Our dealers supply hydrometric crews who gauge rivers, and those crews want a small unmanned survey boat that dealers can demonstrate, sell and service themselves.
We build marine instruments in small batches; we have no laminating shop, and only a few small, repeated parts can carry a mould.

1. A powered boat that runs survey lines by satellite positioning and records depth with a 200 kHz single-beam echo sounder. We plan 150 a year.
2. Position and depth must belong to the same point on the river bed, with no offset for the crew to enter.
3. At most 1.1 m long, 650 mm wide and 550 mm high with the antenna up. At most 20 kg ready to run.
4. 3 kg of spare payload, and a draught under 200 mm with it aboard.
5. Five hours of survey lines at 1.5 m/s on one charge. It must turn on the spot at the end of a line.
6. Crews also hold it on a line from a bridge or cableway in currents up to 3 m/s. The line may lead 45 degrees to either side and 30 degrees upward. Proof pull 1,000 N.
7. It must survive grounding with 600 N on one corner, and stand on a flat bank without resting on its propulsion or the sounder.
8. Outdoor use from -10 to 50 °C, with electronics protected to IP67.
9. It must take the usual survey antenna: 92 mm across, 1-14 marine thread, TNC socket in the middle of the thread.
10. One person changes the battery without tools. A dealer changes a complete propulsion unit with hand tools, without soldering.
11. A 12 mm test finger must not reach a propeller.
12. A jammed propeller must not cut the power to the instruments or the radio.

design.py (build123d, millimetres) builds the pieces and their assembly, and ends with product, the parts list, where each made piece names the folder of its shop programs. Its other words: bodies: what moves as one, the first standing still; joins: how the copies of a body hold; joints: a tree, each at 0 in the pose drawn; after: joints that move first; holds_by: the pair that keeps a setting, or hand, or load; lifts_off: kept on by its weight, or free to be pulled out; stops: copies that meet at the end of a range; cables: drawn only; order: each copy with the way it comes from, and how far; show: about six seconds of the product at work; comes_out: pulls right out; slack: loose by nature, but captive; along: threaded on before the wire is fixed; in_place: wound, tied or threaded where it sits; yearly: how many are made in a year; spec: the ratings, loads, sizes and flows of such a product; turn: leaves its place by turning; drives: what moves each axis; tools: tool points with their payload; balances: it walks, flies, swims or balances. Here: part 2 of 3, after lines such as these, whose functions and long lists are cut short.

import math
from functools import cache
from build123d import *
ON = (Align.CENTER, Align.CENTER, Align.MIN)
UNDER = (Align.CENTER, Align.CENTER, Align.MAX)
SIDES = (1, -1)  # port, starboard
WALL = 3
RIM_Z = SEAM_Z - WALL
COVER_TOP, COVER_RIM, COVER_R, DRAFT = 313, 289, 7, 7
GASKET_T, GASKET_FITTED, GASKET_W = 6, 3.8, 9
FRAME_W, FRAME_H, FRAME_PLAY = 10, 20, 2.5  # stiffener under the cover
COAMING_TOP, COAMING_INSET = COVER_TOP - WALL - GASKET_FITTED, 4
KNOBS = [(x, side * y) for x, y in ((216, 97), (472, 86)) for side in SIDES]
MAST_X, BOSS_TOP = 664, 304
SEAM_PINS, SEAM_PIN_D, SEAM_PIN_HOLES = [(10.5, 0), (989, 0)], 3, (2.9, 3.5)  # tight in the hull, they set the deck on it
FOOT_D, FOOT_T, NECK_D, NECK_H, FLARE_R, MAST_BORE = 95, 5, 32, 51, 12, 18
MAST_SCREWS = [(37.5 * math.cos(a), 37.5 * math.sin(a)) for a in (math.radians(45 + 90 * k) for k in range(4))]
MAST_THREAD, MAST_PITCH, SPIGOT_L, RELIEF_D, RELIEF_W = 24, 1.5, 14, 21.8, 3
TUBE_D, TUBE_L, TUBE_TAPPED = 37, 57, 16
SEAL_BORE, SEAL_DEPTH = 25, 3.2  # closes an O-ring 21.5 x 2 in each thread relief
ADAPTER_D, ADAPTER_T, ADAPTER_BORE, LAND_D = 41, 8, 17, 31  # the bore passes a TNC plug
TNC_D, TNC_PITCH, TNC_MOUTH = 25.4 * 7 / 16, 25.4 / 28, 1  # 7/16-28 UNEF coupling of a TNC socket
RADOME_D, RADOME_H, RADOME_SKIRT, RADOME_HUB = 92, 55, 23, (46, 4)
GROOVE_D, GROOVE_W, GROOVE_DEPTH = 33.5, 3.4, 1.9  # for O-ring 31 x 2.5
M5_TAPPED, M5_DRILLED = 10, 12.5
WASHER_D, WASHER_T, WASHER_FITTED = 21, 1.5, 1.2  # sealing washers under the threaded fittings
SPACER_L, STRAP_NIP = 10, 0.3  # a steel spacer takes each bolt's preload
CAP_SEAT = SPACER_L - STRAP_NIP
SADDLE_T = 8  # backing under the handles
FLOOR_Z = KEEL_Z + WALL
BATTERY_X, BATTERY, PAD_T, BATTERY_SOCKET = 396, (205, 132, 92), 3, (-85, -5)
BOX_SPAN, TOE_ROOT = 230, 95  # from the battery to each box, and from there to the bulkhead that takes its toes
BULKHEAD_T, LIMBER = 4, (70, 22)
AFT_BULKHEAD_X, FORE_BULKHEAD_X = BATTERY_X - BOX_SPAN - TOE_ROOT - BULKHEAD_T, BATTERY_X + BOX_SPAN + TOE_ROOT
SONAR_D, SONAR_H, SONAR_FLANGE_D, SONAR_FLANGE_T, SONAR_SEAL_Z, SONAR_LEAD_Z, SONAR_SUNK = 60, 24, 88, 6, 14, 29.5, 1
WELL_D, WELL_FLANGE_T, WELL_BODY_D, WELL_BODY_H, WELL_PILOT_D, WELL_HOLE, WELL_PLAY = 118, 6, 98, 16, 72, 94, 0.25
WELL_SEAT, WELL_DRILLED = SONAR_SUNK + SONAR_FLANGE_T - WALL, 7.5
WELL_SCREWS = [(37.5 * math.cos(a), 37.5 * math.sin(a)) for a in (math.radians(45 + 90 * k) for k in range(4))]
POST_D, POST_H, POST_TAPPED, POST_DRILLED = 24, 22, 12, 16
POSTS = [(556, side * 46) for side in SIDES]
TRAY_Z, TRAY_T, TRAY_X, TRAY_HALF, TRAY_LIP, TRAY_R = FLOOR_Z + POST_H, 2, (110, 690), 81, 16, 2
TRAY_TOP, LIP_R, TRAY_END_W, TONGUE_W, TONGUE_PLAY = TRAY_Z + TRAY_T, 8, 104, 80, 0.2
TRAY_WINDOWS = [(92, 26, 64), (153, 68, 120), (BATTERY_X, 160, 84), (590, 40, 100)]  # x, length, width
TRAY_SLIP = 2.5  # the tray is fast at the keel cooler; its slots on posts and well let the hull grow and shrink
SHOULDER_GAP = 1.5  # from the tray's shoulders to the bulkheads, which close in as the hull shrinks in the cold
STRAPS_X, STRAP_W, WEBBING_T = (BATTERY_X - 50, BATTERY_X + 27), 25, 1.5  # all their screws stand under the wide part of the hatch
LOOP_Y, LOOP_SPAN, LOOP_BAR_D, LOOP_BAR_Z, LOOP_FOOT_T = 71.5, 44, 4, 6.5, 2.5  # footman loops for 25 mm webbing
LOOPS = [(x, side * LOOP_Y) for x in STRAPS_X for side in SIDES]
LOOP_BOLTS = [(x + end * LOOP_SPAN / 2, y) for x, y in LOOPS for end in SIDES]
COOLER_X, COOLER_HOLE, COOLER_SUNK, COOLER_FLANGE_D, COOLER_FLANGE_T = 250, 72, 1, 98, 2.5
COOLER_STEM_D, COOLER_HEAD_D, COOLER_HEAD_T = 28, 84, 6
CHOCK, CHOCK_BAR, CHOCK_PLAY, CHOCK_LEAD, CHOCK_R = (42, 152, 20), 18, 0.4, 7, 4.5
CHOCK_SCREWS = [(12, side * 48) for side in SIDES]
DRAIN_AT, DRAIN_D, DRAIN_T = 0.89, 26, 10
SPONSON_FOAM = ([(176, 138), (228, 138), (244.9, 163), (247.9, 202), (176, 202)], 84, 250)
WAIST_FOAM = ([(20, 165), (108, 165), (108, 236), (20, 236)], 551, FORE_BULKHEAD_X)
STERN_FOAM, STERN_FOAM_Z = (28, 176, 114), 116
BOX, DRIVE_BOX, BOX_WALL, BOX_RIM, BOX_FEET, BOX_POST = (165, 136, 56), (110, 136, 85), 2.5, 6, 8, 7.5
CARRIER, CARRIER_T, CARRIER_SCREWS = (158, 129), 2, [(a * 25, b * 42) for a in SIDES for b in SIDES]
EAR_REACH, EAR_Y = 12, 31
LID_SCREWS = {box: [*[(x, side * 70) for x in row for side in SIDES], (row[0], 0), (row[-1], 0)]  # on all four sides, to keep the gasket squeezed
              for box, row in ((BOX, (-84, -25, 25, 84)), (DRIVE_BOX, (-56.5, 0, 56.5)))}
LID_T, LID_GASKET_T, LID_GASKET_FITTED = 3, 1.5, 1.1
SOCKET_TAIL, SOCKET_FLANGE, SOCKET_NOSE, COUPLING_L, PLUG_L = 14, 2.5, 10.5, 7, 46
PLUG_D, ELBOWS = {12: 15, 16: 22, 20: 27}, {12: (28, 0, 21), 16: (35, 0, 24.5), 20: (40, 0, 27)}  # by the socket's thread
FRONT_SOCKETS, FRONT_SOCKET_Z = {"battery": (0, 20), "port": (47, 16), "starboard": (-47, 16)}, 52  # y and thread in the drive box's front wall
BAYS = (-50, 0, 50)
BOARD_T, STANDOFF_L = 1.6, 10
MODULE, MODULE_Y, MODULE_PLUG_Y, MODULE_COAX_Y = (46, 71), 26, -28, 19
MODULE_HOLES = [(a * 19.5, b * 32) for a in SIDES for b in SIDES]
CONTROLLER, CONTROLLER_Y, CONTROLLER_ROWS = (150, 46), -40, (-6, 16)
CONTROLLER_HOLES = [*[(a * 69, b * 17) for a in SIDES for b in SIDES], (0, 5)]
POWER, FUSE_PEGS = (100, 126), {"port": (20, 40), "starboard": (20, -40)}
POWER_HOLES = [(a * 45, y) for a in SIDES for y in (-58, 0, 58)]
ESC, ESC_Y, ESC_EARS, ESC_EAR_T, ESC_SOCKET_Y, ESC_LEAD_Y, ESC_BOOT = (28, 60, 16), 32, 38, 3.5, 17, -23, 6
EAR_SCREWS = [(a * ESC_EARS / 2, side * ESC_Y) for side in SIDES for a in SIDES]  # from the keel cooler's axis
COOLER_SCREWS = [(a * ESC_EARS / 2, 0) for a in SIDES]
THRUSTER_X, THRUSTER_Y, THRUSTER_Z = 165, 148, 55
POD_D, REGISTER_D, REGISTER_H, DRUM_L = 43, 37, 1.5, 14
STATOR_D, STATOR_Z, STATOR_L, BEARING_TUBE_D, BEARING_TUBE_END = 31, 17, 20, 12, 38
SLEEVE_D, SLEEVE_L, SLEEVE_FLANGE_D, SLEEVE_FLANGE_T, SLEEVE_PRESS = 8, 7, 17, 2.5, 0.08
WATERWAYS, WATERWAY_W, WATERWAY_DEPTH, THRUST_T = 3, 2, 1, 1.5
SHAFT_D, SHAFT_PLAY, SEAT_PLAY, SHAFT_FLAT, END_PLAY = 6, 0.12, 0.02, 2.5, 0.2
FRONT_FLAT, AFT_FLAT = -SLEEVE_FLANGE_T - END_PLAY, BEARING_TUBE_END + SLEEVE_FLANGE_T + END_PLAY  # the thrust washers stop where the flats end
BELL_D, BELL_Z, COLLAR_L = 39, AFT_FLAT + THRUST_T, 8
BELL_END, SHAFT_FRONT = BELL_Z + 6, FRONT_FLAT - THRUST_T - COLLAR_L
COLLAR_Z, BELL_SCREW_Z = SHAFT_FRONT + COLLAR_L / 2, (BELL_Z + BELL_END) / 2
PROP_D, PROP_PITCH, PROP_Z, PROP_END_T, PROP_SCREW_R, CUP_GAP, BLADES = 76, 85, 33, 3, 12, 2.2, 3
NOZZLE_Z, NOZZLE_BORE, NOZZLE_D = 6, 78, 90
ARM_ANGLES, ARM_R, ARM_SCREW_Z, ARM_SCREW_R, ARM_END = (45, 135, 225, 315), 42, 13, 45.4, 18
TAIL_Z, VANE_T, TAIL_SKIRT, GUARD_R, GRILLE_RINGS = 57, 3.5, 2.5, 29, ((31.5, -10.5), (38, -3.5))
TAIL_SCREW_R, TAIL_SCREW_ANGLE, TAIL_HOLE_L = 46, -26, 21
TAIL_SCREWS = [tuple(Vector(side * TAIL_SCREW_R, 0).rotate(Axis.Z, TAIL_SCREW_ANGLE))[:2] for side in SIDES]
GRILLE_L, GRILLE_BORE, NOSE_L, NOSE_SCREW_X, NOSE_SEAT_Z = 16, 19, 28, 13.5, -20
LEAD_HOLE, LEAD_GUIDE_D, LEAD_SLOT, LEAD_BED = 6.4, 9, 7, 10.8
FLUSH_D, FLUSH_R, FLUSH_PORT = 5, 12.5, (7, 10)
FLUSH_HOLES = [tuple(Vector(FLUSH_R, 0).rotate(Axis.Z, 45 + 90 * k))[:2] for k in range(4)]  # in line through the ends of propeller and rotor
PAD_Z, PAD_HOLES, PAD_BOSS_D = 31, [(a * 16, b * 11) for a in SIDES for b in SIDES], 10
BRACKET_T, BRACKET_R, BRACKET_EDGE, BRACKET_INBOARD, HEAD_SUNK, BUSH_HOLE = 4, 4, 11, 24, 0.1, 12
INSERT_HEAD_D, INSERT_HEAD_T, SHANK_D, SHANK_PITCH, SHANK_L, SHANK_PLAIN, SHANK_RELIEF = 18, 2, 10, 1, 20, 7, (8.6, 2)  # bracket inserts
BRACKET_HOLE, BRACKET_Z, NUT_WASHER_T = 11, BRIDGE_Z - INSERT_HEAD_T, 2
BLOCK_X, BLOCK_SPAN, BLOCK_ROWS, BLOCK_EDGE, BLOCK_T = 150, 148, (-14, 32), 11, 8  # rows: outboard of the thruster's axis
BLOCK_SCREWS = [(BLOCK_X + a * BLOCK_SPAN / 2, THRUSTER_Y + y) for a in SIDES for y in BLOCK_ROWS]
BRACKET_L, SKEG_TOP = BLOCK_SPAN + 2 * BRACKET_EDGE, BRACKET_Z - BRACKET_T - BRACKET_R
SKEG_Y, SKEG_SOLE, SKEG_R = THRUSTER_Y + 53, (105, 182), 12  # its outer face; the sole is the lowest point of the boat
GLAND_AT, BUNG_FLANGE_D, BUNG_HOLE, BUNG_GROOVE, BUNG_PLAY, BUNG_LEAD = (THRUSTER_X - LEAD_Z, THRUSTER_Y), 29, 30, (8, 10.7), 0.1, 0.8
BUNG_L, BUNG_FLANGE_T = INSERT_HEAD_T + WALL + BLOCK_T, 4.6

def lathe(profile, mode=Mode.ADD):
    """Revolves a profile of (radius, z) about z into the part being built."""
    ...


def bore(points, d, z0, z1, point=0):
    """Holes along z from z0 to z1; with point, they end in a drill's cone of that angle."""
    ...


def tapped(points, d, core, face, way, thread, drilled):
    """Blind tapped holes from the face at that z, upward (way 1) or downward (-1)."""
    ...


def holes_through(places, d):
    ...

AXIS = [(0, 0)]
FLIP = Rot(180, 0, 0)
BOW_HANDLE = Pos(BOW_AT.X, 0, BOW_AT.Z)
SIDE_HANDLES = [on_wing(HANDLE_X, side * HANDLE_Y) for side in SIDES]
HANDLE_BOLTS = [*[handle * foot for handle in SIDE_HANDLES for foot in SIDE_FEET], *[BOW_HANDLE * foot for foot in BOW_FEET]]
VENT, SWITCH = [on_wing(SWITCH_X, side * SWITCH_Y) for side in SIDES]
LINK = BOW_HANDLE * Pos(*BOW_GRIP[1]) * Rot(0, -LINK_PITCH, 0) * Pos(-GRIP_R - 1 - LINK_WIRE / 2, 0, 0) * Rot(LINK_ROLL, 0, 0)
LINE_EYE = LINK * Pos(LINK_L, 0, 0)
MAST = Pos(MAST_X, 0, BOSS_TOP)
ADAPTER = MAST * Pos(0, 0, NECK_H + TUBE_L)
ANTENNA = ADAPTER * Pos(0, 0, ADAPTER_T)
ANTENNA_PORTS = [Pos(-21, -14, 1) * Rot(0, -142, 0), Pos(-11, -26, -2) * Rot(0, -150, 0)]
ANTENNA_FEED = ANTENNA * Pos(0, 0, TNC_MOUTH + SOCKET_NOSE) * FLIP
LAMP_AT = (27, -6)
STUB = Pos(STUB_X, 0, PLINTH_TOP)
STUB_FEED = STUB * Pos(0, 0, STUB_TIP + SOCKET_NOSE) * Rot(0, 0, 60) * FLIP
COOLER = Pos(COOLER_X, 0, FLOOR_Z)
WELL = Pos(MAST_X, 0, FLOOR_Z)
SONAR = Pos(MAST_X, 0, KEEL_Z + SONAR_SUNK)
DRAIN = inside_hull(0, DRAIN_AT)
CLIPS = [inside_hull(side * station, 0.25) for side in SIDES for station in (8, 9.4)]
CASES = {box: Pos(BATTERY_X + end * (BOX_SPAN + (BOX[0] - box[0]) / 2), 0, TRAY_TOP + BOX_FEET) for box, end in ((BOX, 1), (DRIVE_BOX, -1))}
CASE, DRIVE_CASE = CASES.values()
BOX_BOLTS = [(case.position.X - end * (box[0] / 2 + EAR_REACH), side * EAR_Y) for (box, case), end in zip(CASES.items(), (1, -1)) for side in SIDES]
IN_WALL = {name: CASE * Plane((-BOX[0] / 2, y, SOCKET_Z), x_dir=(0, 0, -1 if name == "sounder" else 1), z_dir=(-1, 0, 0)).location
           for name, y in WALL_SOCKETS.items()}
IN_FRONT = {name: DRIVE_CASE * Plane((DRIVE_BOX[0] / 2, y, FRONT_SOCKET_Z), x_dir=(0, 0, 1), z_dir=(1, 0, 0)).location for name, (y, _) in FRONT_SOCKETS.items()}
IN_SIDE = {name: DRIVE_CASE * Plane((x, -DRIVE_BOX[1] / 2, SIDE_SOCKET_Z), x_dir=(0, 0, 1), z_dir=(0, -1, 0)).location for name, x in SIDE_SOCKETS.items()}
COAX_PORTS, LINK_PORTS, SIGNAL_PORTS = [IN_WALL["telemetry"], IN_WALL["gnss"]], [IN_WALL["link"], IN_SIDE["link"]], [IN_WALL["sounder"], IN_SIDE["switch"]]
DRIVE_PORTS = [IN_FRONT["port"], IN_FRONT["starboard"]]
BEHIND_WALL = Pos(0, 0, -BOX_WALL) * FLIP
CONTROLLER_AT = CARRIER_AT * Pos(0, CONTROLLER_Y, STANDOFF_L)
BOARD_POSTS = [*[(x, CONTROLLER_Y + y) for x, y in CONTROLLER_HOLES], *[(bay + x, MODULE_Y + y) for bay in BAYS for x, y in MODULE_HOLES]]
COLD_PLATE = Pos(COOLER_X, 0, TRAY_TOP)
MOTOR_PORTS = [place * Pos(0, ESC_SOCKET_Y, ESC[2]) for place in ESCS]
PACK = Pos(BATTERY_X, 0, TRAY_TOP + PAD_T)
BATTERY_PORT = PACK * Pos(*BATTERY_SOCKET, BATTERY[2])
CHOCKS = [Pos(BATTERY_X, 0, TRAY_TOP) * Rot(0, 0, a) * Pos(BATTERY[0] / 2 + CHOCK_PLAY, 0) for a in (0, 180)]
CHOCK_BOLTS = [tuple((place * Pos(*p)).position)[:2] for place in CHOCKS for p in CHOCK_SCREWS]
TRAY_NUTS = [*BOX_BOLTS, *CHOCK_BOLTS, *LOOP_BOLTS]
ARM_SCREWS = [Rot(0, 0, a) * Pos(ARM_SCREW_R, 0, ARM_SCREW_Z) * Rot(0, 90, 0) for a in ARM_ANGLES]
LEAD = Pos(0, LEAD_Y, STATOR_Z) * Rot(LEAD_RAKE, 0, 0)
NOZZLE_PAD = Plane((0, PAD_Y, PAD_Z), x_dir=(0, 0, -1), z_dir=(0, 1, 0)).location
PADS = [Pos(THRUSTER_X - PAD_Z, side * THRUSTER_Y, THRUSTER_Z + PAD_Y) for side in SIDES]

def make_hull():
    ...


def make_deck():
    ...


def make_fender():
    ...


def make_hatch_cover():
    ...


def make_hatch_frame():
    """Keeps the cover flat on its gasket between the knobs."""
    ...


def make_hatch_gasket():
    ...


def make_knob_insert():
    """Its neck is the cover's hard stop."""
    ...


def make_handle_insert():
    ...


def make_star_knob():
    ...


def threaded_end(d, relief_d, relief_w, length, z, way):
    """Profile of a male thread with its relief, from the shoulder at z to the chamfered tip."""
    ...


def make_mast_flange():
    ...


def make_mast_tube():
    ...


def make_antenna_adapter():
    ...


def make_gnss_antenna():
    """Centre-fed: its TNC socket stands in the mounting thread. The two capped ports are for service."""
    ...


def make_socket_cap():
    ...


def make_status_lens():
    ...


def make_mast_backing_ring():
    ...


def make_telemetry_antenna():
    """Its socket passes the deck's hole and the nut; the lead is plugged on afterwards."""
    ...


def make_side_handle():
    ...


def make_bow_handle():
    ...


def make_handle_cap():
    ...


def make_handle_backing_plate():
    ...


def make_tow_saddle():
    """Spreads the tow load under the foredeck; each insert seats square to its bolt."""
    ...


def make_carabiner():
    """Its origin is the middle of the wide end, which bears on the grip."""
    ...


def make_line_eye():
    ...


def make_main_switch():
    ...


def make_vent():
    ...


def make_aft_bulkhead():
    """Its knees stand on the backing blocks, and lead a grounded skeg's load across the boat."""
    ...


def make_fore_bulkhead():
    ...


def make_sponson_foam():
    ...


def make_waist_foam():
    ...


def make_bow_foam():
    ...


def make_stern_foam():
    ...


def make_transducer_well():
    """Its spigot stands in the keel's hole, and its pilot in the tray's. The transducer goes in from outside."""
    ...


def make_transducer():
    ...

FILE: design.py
def make_keel_cooler():
    """Leads the speed controllers' heat into the river, and carries the tray astern. Its foot is bonded in the keel's hole,
    wet side out; all its threads are in the head, so none leads water in."""
    spigot, flange, stem, head, chin = COOLER_HOLE / 2 - WELL_PLAY, COOLER_FLANGE_D / 2, COOLER_STEM_D / 2, COOLER_HEAD_D / 2, POST_H - COOLER_HEAD_T
    sole = COOLER_SUNK - WALL
    with BuildPart() as cooler:
        lathe([(0, sole), (spigot - 0.5, sole), (spigot, sole + 0.5), (spigot, 0), (flange, 0), (flange, COOLER_FLANGE_T), (stem, COOLER_FLANGE_T),
               (stem, chin), (head, chin), (head, POST_H - 0.5), (head - 0.5, POST_H), (0, POST_H)])
        bore([*EAR_SCREWS, *COOLER_SCREWS], 4, POST_H, chin)
    return cooler.part


def make_tray_post():
    with BuildPart() as post:
        lathe([(0, 0), (POST_D / 2, 0), (POST_D / 2, POST_H - 1), (POST_D / 2 - 1, POST_H), (0, POST_H)])
        tapped(AXIS, 5, 4.2, POST_H, -1, POST_TAPPED, POST_DRILLED)
    return post.part


def tray_cutouts():
    with BuildSketch() as cutouts:
        with Locations(*POSTS):
            SlotCenterToCenter(TRAY_SLIP, 5.5)
        with Locations(*TRAY_NUTS):
            Circle(5.4 / 2)
        with Locations((COOLER_X, 0)), Locations(*EAR_SCREWS, *COOLER_SCREWS):
            Circle(4.5 / 2)
        for x, length, width in TRAY_WINDOWS:
            with Locations((x, 0)):
                RectangleRounded(length, width, 12)
        with Locations((MAST_X, 0)):
            SlotCenterToCenter(TRAY_SLIP, WELL_PILOT_D + 2 * WELL_PLAY)
    return cutouts.sketch


def tray_spine():
    """The tray's middle, with a shoulder short of each bulkhead and a tongue that slides in it."""
    with BuildSketch() as spine:
        with Locations((BATTERY_X, 0)):
            RectangleRounded(2 * (BOX_SPAN + TOE_ROOT - SHOULDER_GAP), TRAY_END_W, 3)
            RectangleRounded(2 * (BOX_SPAN + TOE_ROOT + BULKHEAD_T), TONGUE_W, 1.5)
    return spine.sketch


def make_equipment_tray():
    with BuildPart() as tray:
        with BuildSketch(Plane.YZ.offset(TRAY_X[0])):
            with Locations((0, TRAY_LIP)):
                RectangleRounded(2 * TRAY_HALF, 2 * TRAY_LIP, TRAY_R + TRAY_T)
                RectangleRounded(2 * (TRAY_HALF - TRAY_T), 2 * (TRAY_LIP - TRAY_T), TRAY_R, mode=Mode.SUBTRACT)
                Rectangle(3 * TRAY_HALF, 2 * TRAY_LIP, align=(Align.CENTER, Align.MIN), mode=Mode.SUBTRACT)
        extrude(amount=TRAY_X[1] - TRAY_X[0])
        fillet(tray.edges().filter_by(Axis.Y).group_by(Axis.Z)[-1], LIP_R)
        extrude(tray_spine(), TRAY_T)
        extrude(tray_cutouts(), TRAY_T, mode=Mode.SUBTRACT)
    return tray.part


def make_battery():
    with BuildPart() as pack:
        Box(*BATTERY, align=ON)
        fillet(pack.edges(), 5)
        with Locations((*BATTERY_SOCKET, BATTERY[2])):
            Cylinder(FRONT_SOCKETS["battery"][1] / 2, SOCKET_NOSE, align=ON)
        with BuildSketch(Plane((0, 0, BATTERY[2]), x_dir=(0, 1, 0), z_dir=(1, 0, 0))):  # carrying handle
            RectangleRounded(120, 84, 18)
            RectangleRounded(106, 68, 11, mode=Mode.SUBTRACT)
        extrude(amount=10, both=True)
    return pack.part


def make_battery_pad():
    with BuildPart() as pad:
        with BuildSketch():
            RectangleRounded(BATTERY[0] - 6, BATTERY[1] - 8, 6)
        extrude(amount=PAD_T)
    return pad.part


def battery_berth():
    """The battery's plan with its play, as a chock sees it."""
    with BuildSketch() as berth:
        RectangleRounded(BATTERY[0], BATTERY[1] + 2 * CHOCK_PLAY, CHOCK_R, align=(Align.MAX, Align.CENTER))
    return berth.sketch


def make_battery_chock():
    with BuildPart() as chock:
        with BuildSketch() as outline:
            with Locations((CHOCK_BAR, 0)):
                Rectangle(*CHOCK[:2], align=(Align.MAX, Align.CENTER))
            add(battery_berth(), mode=Mode.SUBTRACT)
            ends = outline.vertices().group_by(Axis.X)
            fillet(ends[0] + ends[-1], 2)
        extrude(amount=CHOCK[2])
        extrude(Pos(0, 0, CHOCK[2] - CHOCK_LEAD) * battery_berth(), CHOCK_LEAD + 0.2, taper=-45, mode=Mode.SUBTRACT)  # lead-in
        bore(CHOCK_SCREWS, 4.5, 0, CHOCK[2])
    return chock.part


def make_battery_strap():
    """It lies over the battery; each end is sewn round the bar of a footman loop, and it opens at the buckle."""
    top, r = PAD_T + BATTERY[2], 5
    half = [(LOOP_Y - r - WEBBING_T / 2, LOOP_BAR_Z), (BATTERY[1] / 2 - r, top - r)]
    with BuildPart() as strap:
        with BuildSketch(Plane.YZ):
            Polygon(*half, *[(-y, z) for y, z in half[::-1]], align=None)
            inside = offset(amount=r)
            offset(amount=WEBBING_T)
            add(inside, mode=Mode.SUBTRACT)
            Rectangle(3 * LOOP_Y, 2 * LOOP_BAR_Z, mode=Mode.SUBTRACT)
            with Locations(*[(side * LOOP_Y, LOOP_BAR_Z) for side in SIDES]):
                Circle(LOOP_BAR_D / 2 + WEBBING_T)
                Circle(LOOP_BAR_D / 2, mode=Mode.SUBTRACT)
        extrude(amount=STRAP_W / 2, both=True)
        with Locations((0, -30, top + WEBBING_T)):
            Box(STRAP_W + 6, 30, 7, align=ON)  # cam buckle
    return strap.part


def make_footman_loop():
    leg = STRAP_W / 2 + 3.5
    with BuildPart() as loop:
        with BuildLine(Plane.XZ) as bar:
            FilletPolyline((-leg, 1), (-leg, LOOP_BAR_Z), (leg, LOOP_BAR_Z), (leg, 1), radius=3)
        with BuildSketch(Plane((-leg, 0, 1))):
            Circle(LOOP_BAR_D / 2)
        sweep(path=bar.wire())
        with BuildSketch():
            with GridLocations(LOOP_SPAN - 4, 0, 2, 1):
                SlotOverall(14, 9)
        extrude(amount=LOOP_FOOT_T)
        bore([(end * LOOP_SPAN / 2, 0) for end in SIDES], 4.5, 0, LOOP_FOOT_T)
    return loop.part


def make_drain_boss():
    with BuildPart() as boss:
        Cylinder(DRAIN_D / 2, DRAIN_T, align=ON)
        bore(AXIS, 12, 0, DRAIN_T)
    return boss.part


def make_drain_plug():
    with BuildPart() as plug:
        lathe([(0, -14), (6, -14), (6, 0), (11, 0), (11, 2), (10, 3), (0, 3)])
        with BuildSketch(Plane.XY.offset(3)):
            SlotOverall(18, 4)
        extrude(amount=6)
    return plug.part


def make_cable_clip():
    with BuildPart() as clip:
        Box(14, 20, 2, align=ON)
        with BuildSketch(Plane.YZ):
            with Locations((0, 5.5)):
                SlotOverall(17, 9)
                SlotOverall(13, 5.5, mode=Mode.SUBTRACT)
        extrude(amount=4, both=True)
    return clip.part


def block_outline():
    (fore, inner), (aft, outer) = BLOCK_SCREWS[0], BLOCK_SCREWS[-1]
    with BuildSketch() as outline:
        with Locations((BLOCK_X, (inner + outer) / 2)):
            RectangleRounded(fore - aft + 2 * BLOCK_EDGE, outer - inner + 2 * BLOCK_EDGE, BLOCK_EDGE)
    return outline.sketch


def make_bracket_insert():
    """A blind through-hull fitting: its head is bedded on the skin, and its nut takes up whatever wall and block measure.
    The thruster's bracket is clamped on the head, metal on metal."""
    with BuildPart() as insert:
        lathe([(0, -INSERT_HEAD_T), (INSERT_HEAD_D / 2, -INSERT_HEAD_T), (INSERT_HEAD_D / 2, 0), (SHANK_D / 2, 0), (SHANK_D / 2, SHANK_PLAIN),
               *threaded_end(SHANK_D, *SHANK_RELIEF, SHANK_L - SHANK_PLAIN, SHANK_PLAIN, 1), (0, SHANK_L)])
        tapped(AXIS, 5, 4.2, -INSERT_HEAD_T, 1, M5_TAPPED, M5_DRILLED)
    return insert.part


def make_backing_block():
    """Spreads the thruster's and the skeg's load over the tunnel roof; turned over, it serves to starboard."""
    with BuildPart() as block:
        extrude(block_outline(), BLOCK_T)
        bore([GLAND_AT], SEAL_BORE, 0, BLOCK_T)
        chamfer(block.edges(Select.LAST).filter_by(GeomType.CIRCLE), BUNG_LEAD)
        bore(BLOCK_SCREWS, BRACKET_HOLE, 0, BLOCK_T)
    return block.part


def make_gland_bung():
    """It stays on the motor's lead with its gland. It follows the lead's plug into the backing block from outside; the bracket keeps it in."""
    r, (low, high) = (SEAL_BORE - BUNG_PLAY) / 2, BUNG_GROOVE
    with BuildPart() as bung:
        lathe([(6, 0), (BUNG_FLANGE_D / 2, 0), (BUNG_FLANGE_D / 2, BUNG_FLANGE_T), (r, BUNG_FLANGE_T), (r, low), (RELIEF_D / 2, low), (RELIEF_D / 2, high),
               (r, high), (r, BUNG_L - 0.5), (r - 0.5, BUNG_L), (6, BUNG_L)])
    return bung.part


# ---- Electrics
def box_rim(size, thickness, window):
    with BuildPart() as rim:
        with BuildSketch():
            RectangleRounded(size[0] + 2 * BOX_RIM + 2, size[1] + 2 * BOX_RIM + 2, 5)
            if window:
                RectangleRounded(size[0] - 2 * BOX_WALL, size[1] - 2 * BOX_WALL, 3, mode=Mode.SUBTRACT)
        extrude(amount=thickness)
    return rim.part


def enclosure(size, posts, sockets):
    """sockets: the place in the boat and the thread of each. All stand in fixed walls, so the lid carries no lead."""
    length, width, height = size
    rim = Pos(0, 0, height - 3) * box_rim(size, 3, True)
    ears = [(a * (length / 2 + EAR_REACH), b * EAR_Y) for a in SIDES for b in SIDES]
    with BuildPart() as box:
        with BuildSketch():
            RectangleRounded(length, width, 3 + BOX_WALL)
        extrude(amount=height)
        add(rim)
        with Locations(*[(*p, height) for p in LID_SCREWS[size]]):
            Cylinder(4, 11, align=UNDER)
        with BuildSketch(Plane.XY.offset(BOX_WALL)):
            RectangleRounded(length - 2 * BOX_WALL, width - 2 * BOX_WALL, 3)
        extrude(amount=height, mode=Mode.SUBTRACT)
        with BuildSketch():
            with Locations(*[(x - math.copysign(9, x), y) for x, y in ears]):
                SlotCenterToCenter(18, 13)
        extrude(amount=-BOX_FEET)
        with Locations(*[(*p, BOX_WALL) for p in posts]):
            Cylinder(3.2, BOX_POST, align=ON)
        bore(posts, 2.3, BOX_WALL + BOX_POST, 1.4)
        bore(LID_SCREWS[size], 2.3, height, height - 11)
        bore(ears, 4.8, 0, -BOX_FEET)
        for place, d in sockets:
            holes_through([CASES[size].inverse() * place], d + 0.4)
    return box.part


def make_electronics_box():
    return enclosure(BOX, CARRIER_SCREWS, [(place, 12) for place in IN_WALL.values()])


def make_drive_box():
    return enclosure(DRIVE_BOX, POWER_HOLES, [*[(IN_FRONT[name], d) for name, (_, d) in FRONT_SOCKETS.items()], *[(place, 12) for place in IN_SIDE.values()]])


def make_box_gasket(size):
    with BuildPart() as gasket:
        add(box_rim(size, LID_GASKET_T, True))
        bore(LID_SCREWS[size], 3.4, 0, LID_GASKET_T)
    return gasket.part


def make_box_lid(size):
    with BuildPart() as lid:
        add(box_rim(size, LID_T, False))
        bore(LID_SCREWS[size], 3.8, 0, LID_T)
    return lid.part


def make_socket(mount, coupling):
    """A keyed round socket with those two threads; the panel's face is at z = 0."""
    r, flange, nose = mount / 2, mount / 2 + 2.5, coupling / 2
    with BuildPart() as socket:
        lathe([(0, -SOCKET_TAIL), (r, -SOCKET_TAIL), (r, 0), (flange, 0), (flange, SOCKET_FLANGE), (nose, SOCKET_FLANGE), (nose, SOCKET_NOSE), (0, SOCKET_NOSE)])
    return socket.part


def make_plug(coupling, size, angled=False):
    """As it sits on a socket of that size."""
    r, (reach, _, elbow), mouth, neck = PLUG_D[size] / 2, ELBOWS[size], SOCKET_NOSE - COUPLING_L, SOCKET_NOSE + 4
    body = [(r - 1, elbow + r - 0.5), (0, elbow + r - 0.5)] if angled else [(r - 1, PLUG_L - 14), (r / 2, PLUG_L), (0, PLUG_L)]
    with BuildPart() as plug:
        lathe([(0, SOCKET_NOSE), (coupling / 2, SOCKET_NOSE), (coupling / 2, mouth), (r, mouth), (r, neck), (r - 1, neck), *body])
        if angled:
            with Locations(Pos(0, 0, elbow) * Rot(0, 90, 0)):
                Cone(r - 2, r / 2 + 0.25, reach, align=ON)
    return plug.part


def make_board_carrier():
    with BuildPart() as carrier:
        with BuildSketch():
            RectangleRounded(*CARRIER, 4)
            with Locations(*[(x, MODULE_Y) for x in BAYS]):
                RectangleRounded(34, 46, 6, mode=Mode.SUBTRACT)
        extrude(amount=CARRIER_T)
        bore(BOARD_POSTS, 4.2, 0, CARRIER_T)
        bore(CARRIER_SCREWS, 3.6, 0, CARRIER_T)
    return carrier.part


def bare_board(size, holes):
    with BuildPart() as board:
        with BuildSketch():
            RectangleRounded(*size, 2)
        extrude(amount=BOARD_T)
        bore(holes, 3.2, 0, BOARD_T)
    return board.part


def make_controller_board():
    return bare_board(CONTROLLER, CONTROLLER_HOLES)


def make_power_board():
    with BuildPart() as board:
        add(bare_board(POWER, POWER_HOLES))
        bore(FUSE_PEGS.values(), 2.4, 0, BOARD_T)
    return board.part


def make_module(can):
    """A bought card of the 71 x 46 OEM form: screening can, keyed data socket, coaxial socket."""
    with BuildPart() as module:
        add(bare_board(MODULE, MODULE_HOLES))
        with Locations((0, -5, BOARD_T)):
            Box(*can, align=ON)
        with Locations((0, MODULE_PLUG_Y, BOARD_T)):
            Box(15, 6, 8, align=ON)
        with Locations((0, MODULE_COAX_Y, BOARD_T)):
            Cylinder(4, 9, align=ON)
    return module.part


def make_speed_controller():
    """Potted in an aluminium tub, which gives off the heat through its sole. The motor's socket and the lead for supply and signal are potted in."""
    with BuildPart() as esc:
        with BuildSketch():
            RectangleRounded(ESC_EARS + 10, 16, 4)
        extrude(amount=ESC_EAR_T)
        with BuildSketch():
            RectangleRounded(*ESC[:2], 3)
        extrude(amount=ESC[2])
        with Locations((0, ESC_SOCKET_Y, ESC[2])):
            Cylinder(10.5, SOCKET_FLANGE, align=ON)
            Cylinder(8, SOCKET_NOSE, align=ON)
        with Locations((0, ESC_LEAD_Y, ESC[2])):
            Cone(6, 5, ESC_BOOT, align=ON)
        bore([(side * ESC_EARS / 2, 0) for side in SIDES], 4.5, 0, ESC_EAR_T)
    return esc.part


# ---- Thruster
def make_thruster_base():
    with BuildPart() as arm:
        with BuildSketch(Plane.YZ.offset(POD_D / 2 - 2)):
            with Locations((0, 7.8)):
                SlotOverall(12, 5, rotation=90)
        with BuildSketch(Plane.YZ.offset(36)):
            with Locations((0, ARM_SCREW_Z)):
                SlotOverall(9.4, 5.6, rotation=90)
        loft()
        with Locations((ARM_R, 0, ARM_END)):
            Box(8.5, 8, 10, align=(Align.MAX, Align.CENTER, Align.MAX))
        chamfer(arm.edges().group_by(Axis.Z)[-1].sort_by(Axis.X)[-1], 0.8)
    with BuildPart() as guide:  # shuts the lead in right up to the stator, inside the magnets' circle
        with Locations(LEAD):
            Cylinder(LEAD_GUIDE_D / 2, 10)
        split(bisect_by=Plane.XY.offset(STATOR_Z), keep=Keep.BOTTOM)
    with BuildPart() as base:
        lathe([(SLEEVE_D / 2, 0), (REGISTER_D / 2 - 0.5, 0), (REGISTER_D / 2 - 0.15, 0.4), (REGISTER_D / 2 - 0.15, REGISTER_H), (POD_D / 2, REGISTER_H),
               (POD_D / 2, DRUM_L), (7.5, DRUM_L), (7.5, STATOR_Z), (BEARING_TUBE_D / 2 - 0.05, STATOR_Z), (BEARING_TUBE_D / 2 - 0.05, BEARING_TUBE_END - 0.5),
               (BEARING_TUBE_D / 2 - 0.5, BEARING_TUBE_END), (SLEEVE_D / 2, BEARING_TUBE_END)])
        with Locations(*[Rot(0, 0, a) for a in ARM_ANGLES]):
            add(arm.part)
        with Locations((0, -BEARING_TUBE_D / 2, STATOR_Z)):
            Box(2, 2, 12, align=ON)  # key for the stator
        with Locations(*ARM_SCREWS):
            Cylinder(2.3 / 2, 10.2, align=UNDER, mode=Mode.SUBTRACT)
        bore([(side * NOSE_SCREW_X, 0) for side in SIDES], 4, 0, 7)
        add(guide.part)
        with Locations(LEAD * Pos(0, 0, 1)):
            Cylinder(LEAD_HOLE / 2, 2 * STATOR_Z, align=UNDER, mode=Mode.SUBTRACT)  # the lead is potted in here as the stator is bonded
        bore([(0, -FLUSH_R)], FLUSH_D, 0, DRUM_L)  # lets water and silt out to the port in the grille's hub
    return base.part


def make_sleeve_bearing():
    """Grooves across the thrust face bring water to it and carry silt away."""
    r = (SLEEVE_D + SLEEVE_PRESS) / 2
    with BuildPart() as sleeve:
        lathe([(SHAFT_D / 2, -SLEEVE_FLANGE_T), (SLEEVE_FLANGE_D / 2, -SLEEVE_FLANGE_T), (SLEEVE_FLANGE_D / 2, 0), (r, 0), (r, SLEEVE_L - 0.8),
               (r - 0.35, SLEEVE_L), (SHAFT_D / 2, SLEEVE_L)])
        with BuildSketch(Plane.XY.offset(-SLEEVE_FLANGE_T)):
            with PolarLocations(SLEEVE_FLANGE_D / 2, WATERWAYS):
                Rectangle(SLEEVE_FLANGE_D, WATERWAY_W)
        extrude(amount=WATERWAY_DEPTH, mode=Mode.SUBTRACT)
    return sleeve.part


def make_thrust_washer():
    """Ground on both faces; the shaft's flat turns it."""
    with BuildPart() as washer:
        with BuildSketch():
            Circle(SLEEVE_FLANGE_D / 2)
            Circle(SHAFT_D / 2 + 0.05, mode=Mode.SUBTRACT)
            with Locations((0, -SHAFT_FLAT - 0.1)):
                Rectangle(SHAFT_D, 1, align=(Align.CENTER, Align.MAX))
        extrude(amount=THRUST_T)
    return washer.part


def make_stator():
    with BuildPart() as stator:
        with BuildSketch(Plane.XY.offset(STATOR_Z)):
            Circle(STATOR_D / 2)
            Circle(BEARING_TUBE_D / 2, mode=Mode.SUBTRACT)
            with PolarLocations(STATOR_D / 2, 12, 15):
                Rectangle(5, 1.5, mode=Mode.SUBTRACT)
            with Locations((0, -BEARING_TUBE_D / 2)):
                Rectangle(2.2, 2.4, mode=Mode.SUBTRACT)
        extrude(amount=STATOR_L)
    return stator.part


def make_rotor():
    with BuildPart() as rotor:
        lathe([(SHAFT_D / 2, BELL_Z), (18, BELL_Z), (18, STATOR_Z), (BELL_D / 2, STATOR_Z), (BELL_D / 2, BELL_END - 0.5), (BELL_D / 2 - 0.5, BELL_END), (SHAFT_D / 2, BELL_END)])
        with Locations((0, 0, STATOR_Z)), PolarLocations(STATOR_D / 2 + 1.7, 14):
            Box(2.4, 5.5, STATOR_L, align=ON)  # magnets
        bore([(side * PROP_SCREW_R, 0) for side in SIDES], 3, BELL_Z, BELL_END)
        bore(FLUSH_HOLES, FLUSH_D, BELL_Z, BELL_END)
        with Locations((0, 0, BELL_SCREW_Z)):
            Cylinder(2, BELL_D, rotation=(90, 0, 0), align=ON, mode=Mode.SUBTRACT)
    return rotor.part


def make_motor_shaft():
    run, hub = (SHAFT_D - SHAFT_PLAY) / 2, (SHAFT_D - SEAT_PLAY) / 2
    with BuildPart() as shaft:
        lathe([(0, SHAFT_FRONT), (run - 0.5, SHAFT_FRONT), (run, SHAFT_FRONT + 0.5), (run, BELL_Z), (hub, BELL_Z), (hub, BELL_END - 0.5),
               (hub - 0.5, BELL_END), (0, BELL_END)])
        for z, end in ((FRONT_FLAT, Align.MAX), (AFT_FLAT, Align.MIN)):
            with Locations((0, -SHAFT_FLAT, z)):
                Box(SHAFT_D, 2, 20, align=(Align.CENTER, Align.MAX, end), mode=Mode.SUBTRACT)
    return shaft.part


def make_shaft_collar():
    with BuildPart() as collar:
        Cylinder(6, COLLAR_L)
        Cylinder(SHAFT_D / 2, COLLAR_L, mode=Mode.SUBTRACT)
        Cylinder(2, 7, rotation=(90, 0, 0), align=ON, mode=Mode.SUBTRACT)
    return collar.part


def propeller(hand):
    """Three blades of constant pitch on a cup that slips over the rotor. The pressure behind them drives water in through the cup's end,
    over the thrust face and the stator, and out at the cup's mouth and through the base."""
    with BuildPart() as blade:
        for r, chord, thick in ((17, 20, 3.4), (24, 25, 2.9), (31, 28, 2.3), (39, 25, 1.8)):
            with BuildSketch(Plane((r, 0, PROP_Z), x_dir=(0, 1, 0), z_dir=(1, 0, 0))):
                Ellipse(chord / 2, thick / 2, rotation=hand * math.degrees(math.atan(PROP_PITCH / (2 * math.pi * r))))
        loft()
        Cylinder(PROP_D / 2, 4 * PROP_Z, rotation=(0, 0, 180), mode=Mode.INTERSECT)
    mouth, end, room = DRUM_L + CUP_GAP, BELL_END + PROP_END_T, BELL_D + 0.4
    with BuildPart() as screw:
        lathe([(0, mouth), (POD_D / 2, mouth), (POD_D / 2, end - 1), (POD_D / 2 - 1, end), (0, end)])
        with PolarLocations(0, BLADES, 60):
            add(blade.part)
        bore(AXIS, room, mouth, BELL_END)
        with Locations((0, 0, mouth)):
            Cone(room / 2 + 0.5, room / 2, 0.8, align=ON, mode=Mode.SUBTRACT)
        bore([(side * PROP_SCREW_R, 0) for side in SIDES], 3.4, BELL_END, end)
        bore(FLUSH_HOLES, FLUSH_D, BELL_END, end)
    return screw.part


def make_port_propeller():
    return propeller(1)


def make_starboard_propeller():
    return propeller(-1)


def nozzle_throat():
    """The water way: a bell mouth that narrows all the way aft."""
    r = NOZZLE_BORE / 2
    with BuildPart() as throat:
        with BuildSketch(Plane.XZ):
            with BuildLine():
                Polyline((r + 3.5, NOZZLE_Z), (0, NOZZLE_Z), (0, TAIL_Z), (r - 0.4, TAIL_Z), (r + 0.3, 20))
                ThreePointArc((r + 0.3, 20), (r + 1.2, 12.8), (r + 3.5, NOZZLE_Z))
            make_face()
        revolve(axis=Axis.Z)
        with BuildSketch(Plane.XY.offset(NOZZLE_Z)):
            with PolarLocations(ARM_R - 4.7, len(ARM_ANGLES), ARM_ANGLES[0]):
                Rectangle(10, 8.7)  # recesses for the arms
        extrude(amount=ARM_END - NOZZLE_Z, taper=1)
    return throat.part


def boss_cores():
    """The tail screws' bosses are cored right through; this is the length that opens to the mouth."""
    with BuildPart() as cores:
        with Locations(*[(*p, NOZZLE_Z) for p in TAIL_SCREWS]):
            Cone(2.7, 2.4, TAIL_Z - NOZZLE_Z - TAIL_HOLE_L, align=ON)
    return cores.part


def moulded_nozzle():
    r, throat, cores, (along, across) = NOZZLE_D / 2, nozzle_throat(), boss_cores(), PAD_HOLES[0]
    with BuildPart() as nozzle:
        lathe([(0, NOZZLE_Z), (r, NOZZLE_Z), (r - 1.7, 20), (r - 3.8, TAIL_Z), (0, TAIL_Z)])
        with BuildSketch(Plane.XY.offset(NOZZLE_Z)):
            with PolarLocations(ARM_SCREW_R - 3.95, len(ARM_ANGLES), ARM_ANGLES[0]):
                Rectangle(8, 13)  # seats for the arm screws
        extrude(amount=ARM_END - NOZZLE_Z + 1.5, taper=0.6)
        with Locations(*[(*p, NOZZLE_Z) for p in TAIL_SCREWS]):
            Cone(4.9, 4.2, TAIL_Z - NOZZLE_Z, align=ON)
        with BuildSketch(Plane.XY.offset(NOZZLE_Z)):
            with PolarLocations(TAIL_SCREW_R - 4, len(TAIL_SCREWS), TAIL_SCREW_ANGLE):
                Rectangle(6, 4)  # webs under those bosses
        extrude(amount=TAIL_Z - NOZZLE_Z, taper=0.6)
        with BuildSketch(Plane(NOZZLE_PAD)):  # ribs tie the four bosses of the pad together
            Rectangle(2 * along + 2.4, 2 * across + 2.4)
        extrude(amount=-18, taper=-1)
        with BuildSketch(Plane(NOZZLE_PAD)):
            Rectangle(2 * along - 2.4, 2 * across - 2.4)
        extrude(amount=-11.5, taper=1, mode=Mode.SUBTRACT)
        with Locations(*[NOZZLE_PAD * Pos(*p) for p in PAD_HOLES]):
            Cone(PAD_BOSS_D / 2 + 0.4, PAD_BOSS_D / 2, 18, align=UNDER)
            Cone(2.38, 2.5, 12, rotation=(0, 0, 45), align=UNDER, mode=Mode.SUBTRACT)
        add([throat, cores], mode=Mode.SUBTRACT)
        with Locations(*[(*p, TAIL_Z) for p in TAIL_SCREWS]):
            Cone(1.8, 2, TAIL_HOLE_L, align=UNDER, mode=Mode.SUBTRACT)
    return nozzle.part


def make_nozzle():
    with BuildPart() as nozzle:
        add(moulded_nozzle())
        with Locations(*ARM_SCREWS):
            Cylinder(1.7, 8, mode=Mode.SUBTRACT)
    return nozzle.part


def ogive(radius, z, length, mode=Mode.ADD):
    with BuildSketch(Plane.XZ) as section:
        with BuildLine():
            Polyline((0, z + length), (0, z), (radius, z))
            Bezier((radius, z), (radius, z + 0.55 * length), (0.35 * radius, z + length), (0, z + length))
        make_face()
    revolve(section.sketch, Axis.Z, mode=mode)

def make_tail_cone():
    """Cone, vanes and finger guard in one; two screws from astern free it, and then the propeller."""
    inner, skirt, back = NOZZLE_BORE / 2 - 0.4, NOZZLE_D / 2 - 3.35, TAIL_Z + VANE_T
    with BuildPart() as cone:
        ogive(20, TAIL_Z, 27)
        lathe([(inner, TAIL_Z), (skirt, TAIL_Z), (skirt, TAIL_Z - TAIL_SKIRT + 0.5), (skirt + 0.5, TAIL_Z - TAIL_SKIRT), (skirt + 1.8, TAIL_Z - TAIL_SKIRT),
               (skirt + 1.8, back), (inner, back)])
        lathe([(GUARD_R - 0.9, TAIL_Z), (GUARD_R + 0.9, TAIL_Z), (GUARD_R + 0.9, back), (GUARD_R - 0.9, back)])
        with BuildSketch(Plane.XY.offset(TAIL_Z)):
            with PolarLocations(GUARD_R, len(ARM_ANGLES), ARM_ANGLES[0]):
                Rectangle(22, 3)  # vanes
            with Locations(*TAIL_SCREWS):
                Circle(4.5)
        extrude(amount=VANE_T)
        bore(TAIL_SCREWS, 11, TAIL_Z, TAIL_Z - TAIL_SKIRT)
        bore(TAIL_SCREWS, 3.6, TAIL_Z, back)
        ogive(17, TAIL_Z, 24, Mode.SUBTRACT)
    return cone.part


def make_nose_cone():
    screws, spigot = [(side * NOSE_SCREW_X, 0) for side in SIDES], GRILLE_BORE / 2 - 0.15
    with BuildPart() as cone:
        ogive(POD_D / 2, -GRILLE_L, -NOSE_L)
        lathe([(0, -GRILLE_L), (spigot, -GRILLE_L), (spigot, 1.5 - GRILLE_L), (spigot - 0.5, 2 - GRILLE_L), (0, 2 - GRILLE_L)])
        with Locations((0, LEAD_BED, 2 - GRILLE_L)):
            Box(LEAD_SLOT, 20, 16, align=(Align.CENTER, Align.MIN, Align.MAX), mode=Mode.SUBTRACT)  # way for the lead
        bore(screws, 3.4, -GRILLE_L, NOSE_SEAT_Z)
        bore(screws, 6.4, NOSE_SEAT_Z, -GRILLE_L - NOSE_L)
    return cone.part


def make_weed_grille():
    rim = NOZZLE_Z - 0.4
    with BuildPart() as bar:
        with BuildSketch(Plane.XZ):
            Polygon((20, -15), (33, -12), (45.5, rim - 2.5), (43, rim - 0.5), (31, -8.5), (20, -10), align=None)
        extrude(amount=0.9, both=True)
    with BuildPart() as grille:
        lathe([(GRILLE_BORE / 2, -GRILLE_L), (POD_D / 2, -GRILLE_L), (POD_D / 2, REGISTER_H - 0.3), (REGISTER_D / 2, REGISTER_H - 0.3), (REGISTER_D / 2, 0),
               (GRILLE_BORE / 2, 0)])
        with PolarLocations(0, 12, 15):
            add(bar.part)
        with Locations(*[Pos(side * (LEAD_SLOT / 2 + 0.8), 0) * Rot(0, 0, 90) for side in SIDES]):
            add(bar.part)  # along the edges of the lead's slit, to keep fingers out; the slit trims them
        lathe([(42.5, rim - 3.5), (46.5, rim - 3.5), (46.5, rim), (42.5, rim)])
        for r, z in GRILLE_RINGS:
            lathe([(r - 0.8, z - 1.2), (r + 0.8, z - 1.2), (r + 0.8, z + 1.2), (r - 0.8, z + 1.2)])
        with Locations((0, LEAD_BED)):  # the lead is laid in from above, and a wall keeps it off the thrust washer
            Box(LEAD_SLOT, NOZZLE_D, 3 * GRILLE_L, align=(Align.CENTER, Align.MIN, Align.CENTER), mode=Mode.SUBTRACT)
        with Locations((0, 0, -FLUSH_PORT[1])):  # opens the base's flushing hole and the front bearing downward
            Box(FLUSH_PORT[0], POD_D / 2 + 1, GRILLE_L, align=(Align.CENTER, Align.MAX, Align.MIN), mode=Mode.SUBTRACT)
        bore([(side * NOSE_SCREW_X, 0) for side in SIDES], 3.4, 0, -GRILLE_L)
    return grille.part


def bracket_plate():
    """The port bracket's level leg, as far as the bend."""
    inner, outer = THRUSTER_Y - BRACKET_INBOARD, SKEG_Y - BRACKET_T - BRACKET_R
    with BuildSketch() as plate:
        with Locations((BLOCK_X, inner)):
            Rectangle(BRACKET_L, outer - inner, align=(Align.CENTER, Align.MIN))
        fillet(plate.vertices().group_by(Axis.Y)[0], BRACKET_EDGE)
        with Locations(*BLOCK_SCREWS):
            Circle(6 / 2, mode=Mode.SUBTRACT)
        with Locations(GLAND_AT):
            Circle(BUSH_HOLE / 2, mode=Mode.SUBTRACT)
            Rectangle(LEAD_SLOT, 2 * BRACKET_INBOARD, align=(Align.CENTER, Align.MAX), mode=Mode.SUBTRACT)  # the lead slips in from the edge
        fillet(plate.vertices().group_by(Axis.Y)[0].sort_by_distance(GLAND_AT)[:2], 2)
    return plate.sketch


def skeg_blade():
    """The skeg from the side, as far as the bend."""
    with BuildSketch() as blade:
        Polygon((SKEG_SOLE[0], 0), (SKEG_SOLE[1], 0), *[(BLOCK_X + end * BRACKET_L / 2, SKEG_TOP - drop) for end, drop in ((1, 10), (1, 0), (-1, 0), (-1, 10))], align=None)
        fillet(blade.vertices().filter_by_position(Axis.Y, -1, SKEG_TOP - 1), SKEG_R)
    return blade.sketch


def make_thruster_bracket():
    """Carries the port thruster; its outboard leg is the skeg that the boat grounds and stands on."""
    under = BRACKET_Z - BRACKET_T
    with BuildPart() as bracket:
        extrude(Plane.XY.offset(under) * bracket_plate(), BRACKET_T)
        extrude(Plane.XZ.offset(-SKEG_Y) * skeg_blade(), BRACKET_T)
        with BuildSketch(Plane.YZ.offset(BLOCK_X)):
            with Locations((SKEG_Y - BRACKET_T - BRACKET_R, SKEG_TOP)):
                Circle(BRACKET_R + BRACKET_T)
                Circle(BRACKET_R, mode=Mode.SUBTRACT)
                Rectangle(20, 20, align=Align.MIN, mode=Mode.INTERSECT)
        extrude(amount=BRACKET_L / 2, both=True)
        with Locations(*[PADS[0] * Pos(*p, BRACKET_T) for p in PAD_HOLES]):
            CounterSinkHole(4.5 / 2, 8.96 / 2 + HEAD_SUNK, BRACKET_T, 90)
    return bracket.part


def make_starboard_bracket():
    with BuildPart() as bracket:
        mirror(make_thruster_bracket(), Plane.XZ)
    return bracket.part


def make_lead_bush():
    r = BUSH_HOLE / 2
    with BuildPart() as bush:
        lathe([(3, -1.5), (r + 2, -1.5), (r + 2, 0), (r + 0.3, 0), (r + 0.3, BRACKET_T - 1), (r - 0.5, BRACKET_T - 0.2), (3, BRACKET_T - 0.2)])
    return bush.part


# ---- Standard parts
def make_screw(d, length, head_d, head_h, dome=False):
    r, head = d / 2, head_d / 2
    crown = [(head, 0.25 * head_h), (0.8 * head, 0.7 * head_h), (0.5 * head, head_h)] if dome else [(head, 0.9 * head_h), (0.9 * head, head_h)]
    with BuildPart() as screw:
        lathe([(0, -length), (0.8 * r, -length), (r, 0.2 * r - length), (r, 0), (head, 0), *crown, (0, head_h)])
        with BuildSketch(Plane.XY.offset(head_h)):
            RegularPolygon(d * (0.36 if dome else 0.46), 6)
        extrude(amount=-0.55 * head_h, mode=Mode.SUBTRACT)
    return screw.part


def make_tapping_screw(length):
    with BuildPart() as screw:
        lathe([(0, -length), (0.3, -length), (1.45, 2.3 - length), (1.45, 0), (2.75, 0), (2.75, 1.4), (1.8, 2.4), (0, 2.4)])
        with Locations((0, 0, 2.4)), PolarLocations(0, 2, 0, 180):
            Box(2.8, 0.7, 1.3, align=UNDER, mode=Mode.SUBTRACT)
    return screw.part


def make_countersunk_screw(d, length):
    with BuildPart() as screw:
        lathe([(0, -length), (0.4 * d, -length), (d / 2, 0.1 * d - length), (d / 2, -0.62 * d), (1.12 * d, 0), (0, 0)])
        with BuildSketch():
            RegularPolygon(0.35 * d, 6)
        extrude(amount=-0.45 * d, mode=Mode.SUBTRACT)
    return screw.part


def make_set_screw():
    with BuildPart() as screw:
        lathe([(0, -4), (1.5, -4), (2, -3.5), (2, 0), (0, 0)])
        with BuildSketch():
            RegularPolygon(1.15, 6)
        extrude(amount=-1.5, mode=Mode.SUBTRACT)
    return screw.part


def make_dowel(d, length):
    with BuildPart() as dowel:
        Cylinder(d / 2, length, align=ON)
        chamfer(dowel.edges().filter_by(GeomType.CIRCLE), 0.3)
    return dowel.part


def make_nut(d, flats, height):
    with BuildPart() as nut:
        with BuildSketch():
            RegularPolygon(flats / 2, 6, major_radius=False)
        extrude(amount=height)
        bore(AXIS, d, 0, height)
    return nut.part


def make_bush(d, outside, z0, z1):
    """Threaded inserts, standoffs and washers."""
    with BuildPart() as bush:
        lathe([(d / 2, z0), (outside / 2, z0), (outside / 2, z1), (d / 2, z1)])
    return bush.part


def make_clinch_nut():
    with BuildPart() as nut:
        lathe([(2, -0.9), (2.7, -0.9), (2.7, 0), (3.95, 0), (3.95, 2), (2, 2)])
    return nut.part


def make_gland():
    with BuildPart() as gland:
        with BuildSketch():
            RegularPolygon(7.5, 6, major_radius=False)
        extrude(amount=3.5)
        lathe([(0, -8), (6, -8), (6, 5.5), (8.35, 5.5), (8.35, 16), (6, 22), (0, 22)])
        bore(AXIS, 6.5, -8, 22)
    return gland.part


def make_o_ring(inside, cord):
    with BuildPart() as seal:
        Torus((inside + cord) / 2, cord / 2)
    return seal.part


def other_side(foam_block):
    """Turns a port block end for end on to the starboard side."""
    return Pos(foam_block[1] + foam_block[2], 0, 0) * Rot(0, 0, 180)


if __name__ == "__main__":
    knob, knob_insert, socket_cap = make_star_knob(), make_knob_insert(), make_socket_cap()
    side_handle, handle_cap, backing_plate = make_side_handle(), make_handle_cap(), make_handle_backing_plate()
    sponson_foam, waist_foam, backing_block = make_sponson_foam(), make_waist_foam(), make_backing_block()
    tray_post, strap, clip, esc = make_tray_post(), make_battery_strap(), make_cable_clip(), make_speed_controller()
    base, sleeve, stator, rotor = make_thruster_base(), make_sleeve_bearing(), make_stator(), make_rotor()
    shaft, collar, nozzle, thrust_washer = make_motor_shaft(), make_shaft_collar(), make_nozzle(), make_thrust_washer()
    nose_cone, tail_cone, grille = make_nose_cone(), make_tail_cone(), make_weed_grille()
    m3x8, m4x12 = [make_screw(*size, dome=True) for size in ((3, 8, 5.7, 1.65), (4, 12, 7.6, 2.2))]
    m5x12, m6x20 = [make_screw(*size, dome=True) for size in ((5, 12, 9.5, 2.75), (6, 20, 10.5, 3.3))]
    m3x25, m4x25 = [make_screw(*size) for size in ((3, 25, 5.5, 3), (4, 25, 7, 4))]
    st9, st13 = [make_tapping_screw(length) for length in (9.5, 13)]
    mast_screw, sunk_m4x12 = make_countersunk_screw(5, 16), make_countersunk_screw(4, 12)
    set_screw, clinch_nut, gland, seam_pin = make_set_screw(), make_clinch_nut(), make_gland(), make_dowel(SEAM_PIN_D, 2 * WALL)
    insert_nut, socket_nut, panel_nut = make_nut(SHANK_D, 16, 5), make_nut(12, 18, 6), make_nut(16, 24, 8)
    insert_m3, insert_m4, long_insert, standoff = make_bush(3, 4, -5, 0), make_bush(4, 5, -6, 0), make_bush(4, 5, -8, 0), make_bush(3, 4.2, 0, STANDOFF_L)
    deck_seal, chock, footman_loop = make_bush(16, WASHER_D, -WASHER_T / 2, WASHER_T / 2), make_battery_chock(), make_footman_loop()
    gland_seal, handle_insert, bracket_insert = make_bush(12, 16, -WASHER_T / 2, WASHER_T / 2), make_handle_insert(), make_bracket_insert()
    spacer, lead_bush, bung = make_bush(6.3, 8, -STRAP_NIP, CAP_SEAT), make_lead_bush(), make_gland_bung()
    spigot_seal, face_seal, nut_washer = make_o_ring(21.5, 2), make_o_ring(LAND_D, 2.5), make_bush(10.5, 20, 0, NUT_WASHER_T)
    coax_socket, link_socket, signal_socket, drive_socket = make_socket(12, TNC_D), make_socket(12, 12), make_socket(12, 12), make_socket(16, 16)
    coax_plug, link_plug, signal_plug = [make_plug(coupling, 12, angled=True) for coupling in (TNC_D, 12, 12)]
    motor_plug, drive_plug = make_plug(16, 16), make_plug(16, 16, angled=True)

    assembly = Compound(children=[
        Location() * make_hull(),  # Hull-1
        Location() * make_deck(),  # Deck-1
        Location() * make_fender(),  # Fender-1
        *[Pos(*p, RIM_Z) * seam_pin for p in SEAM_PINS],  # Seam pin
        Location() * make_hatch_cover(),  # Hatch cover-1
        Pos(0, 0, COVER_TOP - WALL - FRAME_H) * make_hatch_frame(),  # Hatch frame-1
        Pos(0, 0, COAMING_TOP - (GASKET_T - GASKET_FITTED) / 2) * make_hatch_gasket(),  # Hatch gasket-1
        *[Pos(*p, COAMING_TOP - WALL) * knob_insert for p in KNOBS],  # Knob insert
        *[Pos(*p, COVER_TOP) * knob for p in KNOBS],  # Star knob
        MAST * make_mast_flange(),  # Mast flange-1
        MAST * Pos(0, 0, -WALL) * make_mast_backing_ring(),  # Mast backing ring-1
        *[MAST * Pos(*p, FOOT_T) * mast_screw for p in MAST_SCREWS],  # Mast screw, thread lock
        MAST * Pos(0, 0, GROOVE_DEPTH / 2) * face_seal,  # Mast O-ring-1
        MAST * Pos(0, 0, NECK_H) * make_mast_tube(),  # Mast tube-1
        ADAPTER * make_antenna_adapter(),  # Antenna adapter-1
        *[MAST * Pos(0, 0, NECK_H + z) * spigot_seal for z in (1.7, TUBE_L - 1.7)],  # Spigot O-ring
        ANTENNA * Pos(0, 0, -GROOVE_DEPTH / 2) * face_seal,  # Mast O-ring-2
        ANTENNA * make_gnss_antenna(),  # GNSS antenna-1
        *[ANTENNA * port * socket_cap for port in ANTENNA_PORTS],  # Socket cap
        ANTENNA * Pos(*LAMP_AT, RADOME_HUB[1]) * make_status_lens(),  # Status lens-1
        ANTENNA_FEED * make_plug(TNC_D, 12),  # Antenna plug-1
        STUB * make_telemetry_antenna(),  # Telemetry antenna-1
        SWITCH * make_main_switch(),  # Main switch-1
        VENT * make_vent(),  # Membrane vent-1
        *[place * Pos(0, 0, WASHER_FITTED / 2) * deck_seal for place in (STUB, SWITCH, VENT)],  # Sealing washer
        *[place * Pos(0, 0, -WALL) * Rot(180, 0, 90) * panel_nut for place in (STUB, SWITCH, VENT)],  # Deck nut
        *[place * side_handle for place in SIDE_HANDLES],  # Side handle
        BOW_HANDLE * make_bow_handle(),  # Bow handle-1
        *[place * handle_cap for place in HANDLE_BOLTS],  # Handle cap
        *[place * Pos(0, 0, -WALL - SADDLE_T) * backing_plate for place in SIDE_HANDLES],  # Handle backing plate
        BOW_HANDLE * make_tow_saddle(),  # Tow saddle-1
        *[place * Pos(0, 0, -WALL - SADDLE_T) * handle_insert for place in HANDLE_BOLTS],  # Handle insert
        *[place * spacer for place in HANDLE_BOLTS],  # Handle spacer
        *[place * Pos(0, 0, CAP_SEAT) * m6x20 for place in HANDLE_BOLTS],  # Handle bolt, thread lock
        LINK * make_carabiner(),  # Carabiner-1
        LINE_EYE * make_line_eye(),  # Tow line eye-1
        Plane.YZ.offset(AFT_BULKHEAD_X).location * make_aft_bulkhead(),  # Aft bulkhead-1
        Plane.YZ.offset(FORE_BULKHEAD_X).location * make_fore_bulkhead(),  # Fore bulkhead-1
        *[place * sponson_foam for place in (Location(), other_side(SPONSON_FOAM))],  # Sponson foam
        *[place * waist_foam for place in (Location(), other_side(WAIST_FOAM))],  # Waist foam
        Pos(FORE_BULKHEAD_X + BULKHEAD_T, 0, 0) * make_bow_foam(),  # Bow foam-1
        Pos(AFT_BULKHEAD_X - STERN_FOAM[0] / 2, 0, STERN_FOAM_Z) * make_stern_foam(),  # Stern foam-1
        DRAIN * make_drain_boss(),  # Drain boss-1
        DRAIN * Pos(0, 0, -WALL - WASHER_FITTED) * FLIP * make_drain_plug(),  # Drain plug-1
        DRAIN * Pos(0, 0, -WALL - WASHER_FITTED / 2) * gland_seal,  # Drain seal-1
        WELL * make_transducer_well(),  # Transducer well-1
        SONAR * make_transducer(),  # Transducer-1
        SONAR * Pos(0, 0, SONAR_SEAL_Z) * make_o_ring(56, 2.5),  # Transducer O-ring-1
        *[WELL * Pos(*p, WELL_SEAT) * FLIP * insert_m4 for p in WELL_SCREWS],  # Well insert
        *[SONAR * Pos(*p) * FLIP * sunk_m4x12 for p in WELL_SCREWS],  # Clamp screw
        COOLER * make_keel_cooler(),  # Keel cooler-1
        *[COLD_PLATE * Pos(*p) * m4x12 for p in COOLER_SCREWS],  # Cooler screw
        *[Pos(*p, FLOOR_Z) * tray_post for p in POSTS],  # Tray post
        Pos(0, 0, TRAY_Z) * make_equipment_tray(),  # Equipment tray-1
        *[Pos(*p, TRAY_TOP) * m5x12 for p in POSTS],  # Tray screw
        *[Pos(*p, TRAY_Z) * FLIP * clinch_nut for p in TRAY_NUTS],  # Clinch nut
        *[place * chock for place in CHOCKS],  # Battery chock
        *[Pos(*p, TRAY_TOP + CHOCK[2]) * m4x25 for p in CHOCK_BOLTS],  # Chock screw
        Pos(BATTERY_X, 0, TRAY_TOP) * make_battery_pad(),  # Battery pad-1
        PACK * make_battery(),  # Battery-1
        *[Pos(x, 0, TRAY_TOP) * strap for x in STRAPS_X],  # Battery strap
        *[Pos(*p, TRAY_TOP) * footman_loop for p in LOOPS],  # Footman loop
        *[Pos(*p, TRAY_TOP + LOOP_FOOT_T) * m4x12 for p in LOOP_BOLTS],  # Loop screw
        *[place * clip for place in CLIPS],  # Cable clip
        CASE * make_electronics_box(),  # Electronics box-1
        DRIVE_CASE * make_drive_box(),  # Drive box-1
        *[Pos(*p, TRAY_TOP + BOX_FEET) * m4x12 for p in BOX_BOLTS],  # Box screw
        *[place * coax_socket for place in COAX_PORTS],  # Coax socket
        *[place * coax_plug for place in (*COAX_PORTS, STUB_FEED)],  # Coax plug
        *[place * link_socket for place in LINK_PORTS],  # Link socket
        *[place * link_plug for place in LINK_PORTS],  # Link plug
        *[place * signal_socket for place in SIGNAL_PORTS],  # Signal socket
        *[place * signal_plug for place in SIGNAL_PORTS],  # Signal plug
        *[place * drive_socket for place in DRIVE_PORTS],  # Drive socket
        *[place * drive_plug for place in DRIVE_PORTS],  # Drive plug
        *[place * motor_plug for place in MOTOR_PORTS],  # Phase plug
        IN_FRONT["battery"] * make_socket(20, 20),  # Supply socket-1
        IN_FRONT["battery"] * make_plug(20, 20, angled=True),  # Supply plug-1
        BATTERY_PORT * make_plug(20, 20),  # Battery plug-1
        *[place * BEHIND_WALL * socket_nut for place in (*IN_WALL.values(), *IN_SIDE.values())],  # Socket nut
        *[place * BEHIND_WALL * panel_nut for place in DRIVE_PORTS],  # Drive socket nut
        IN_FRONT["battery"] * BEHIND_WALL * make_nut(20, 30, 10),  # Supply socket nut-1
        CONTROLLER_AT * make_controller_board(),  # Controller board-1
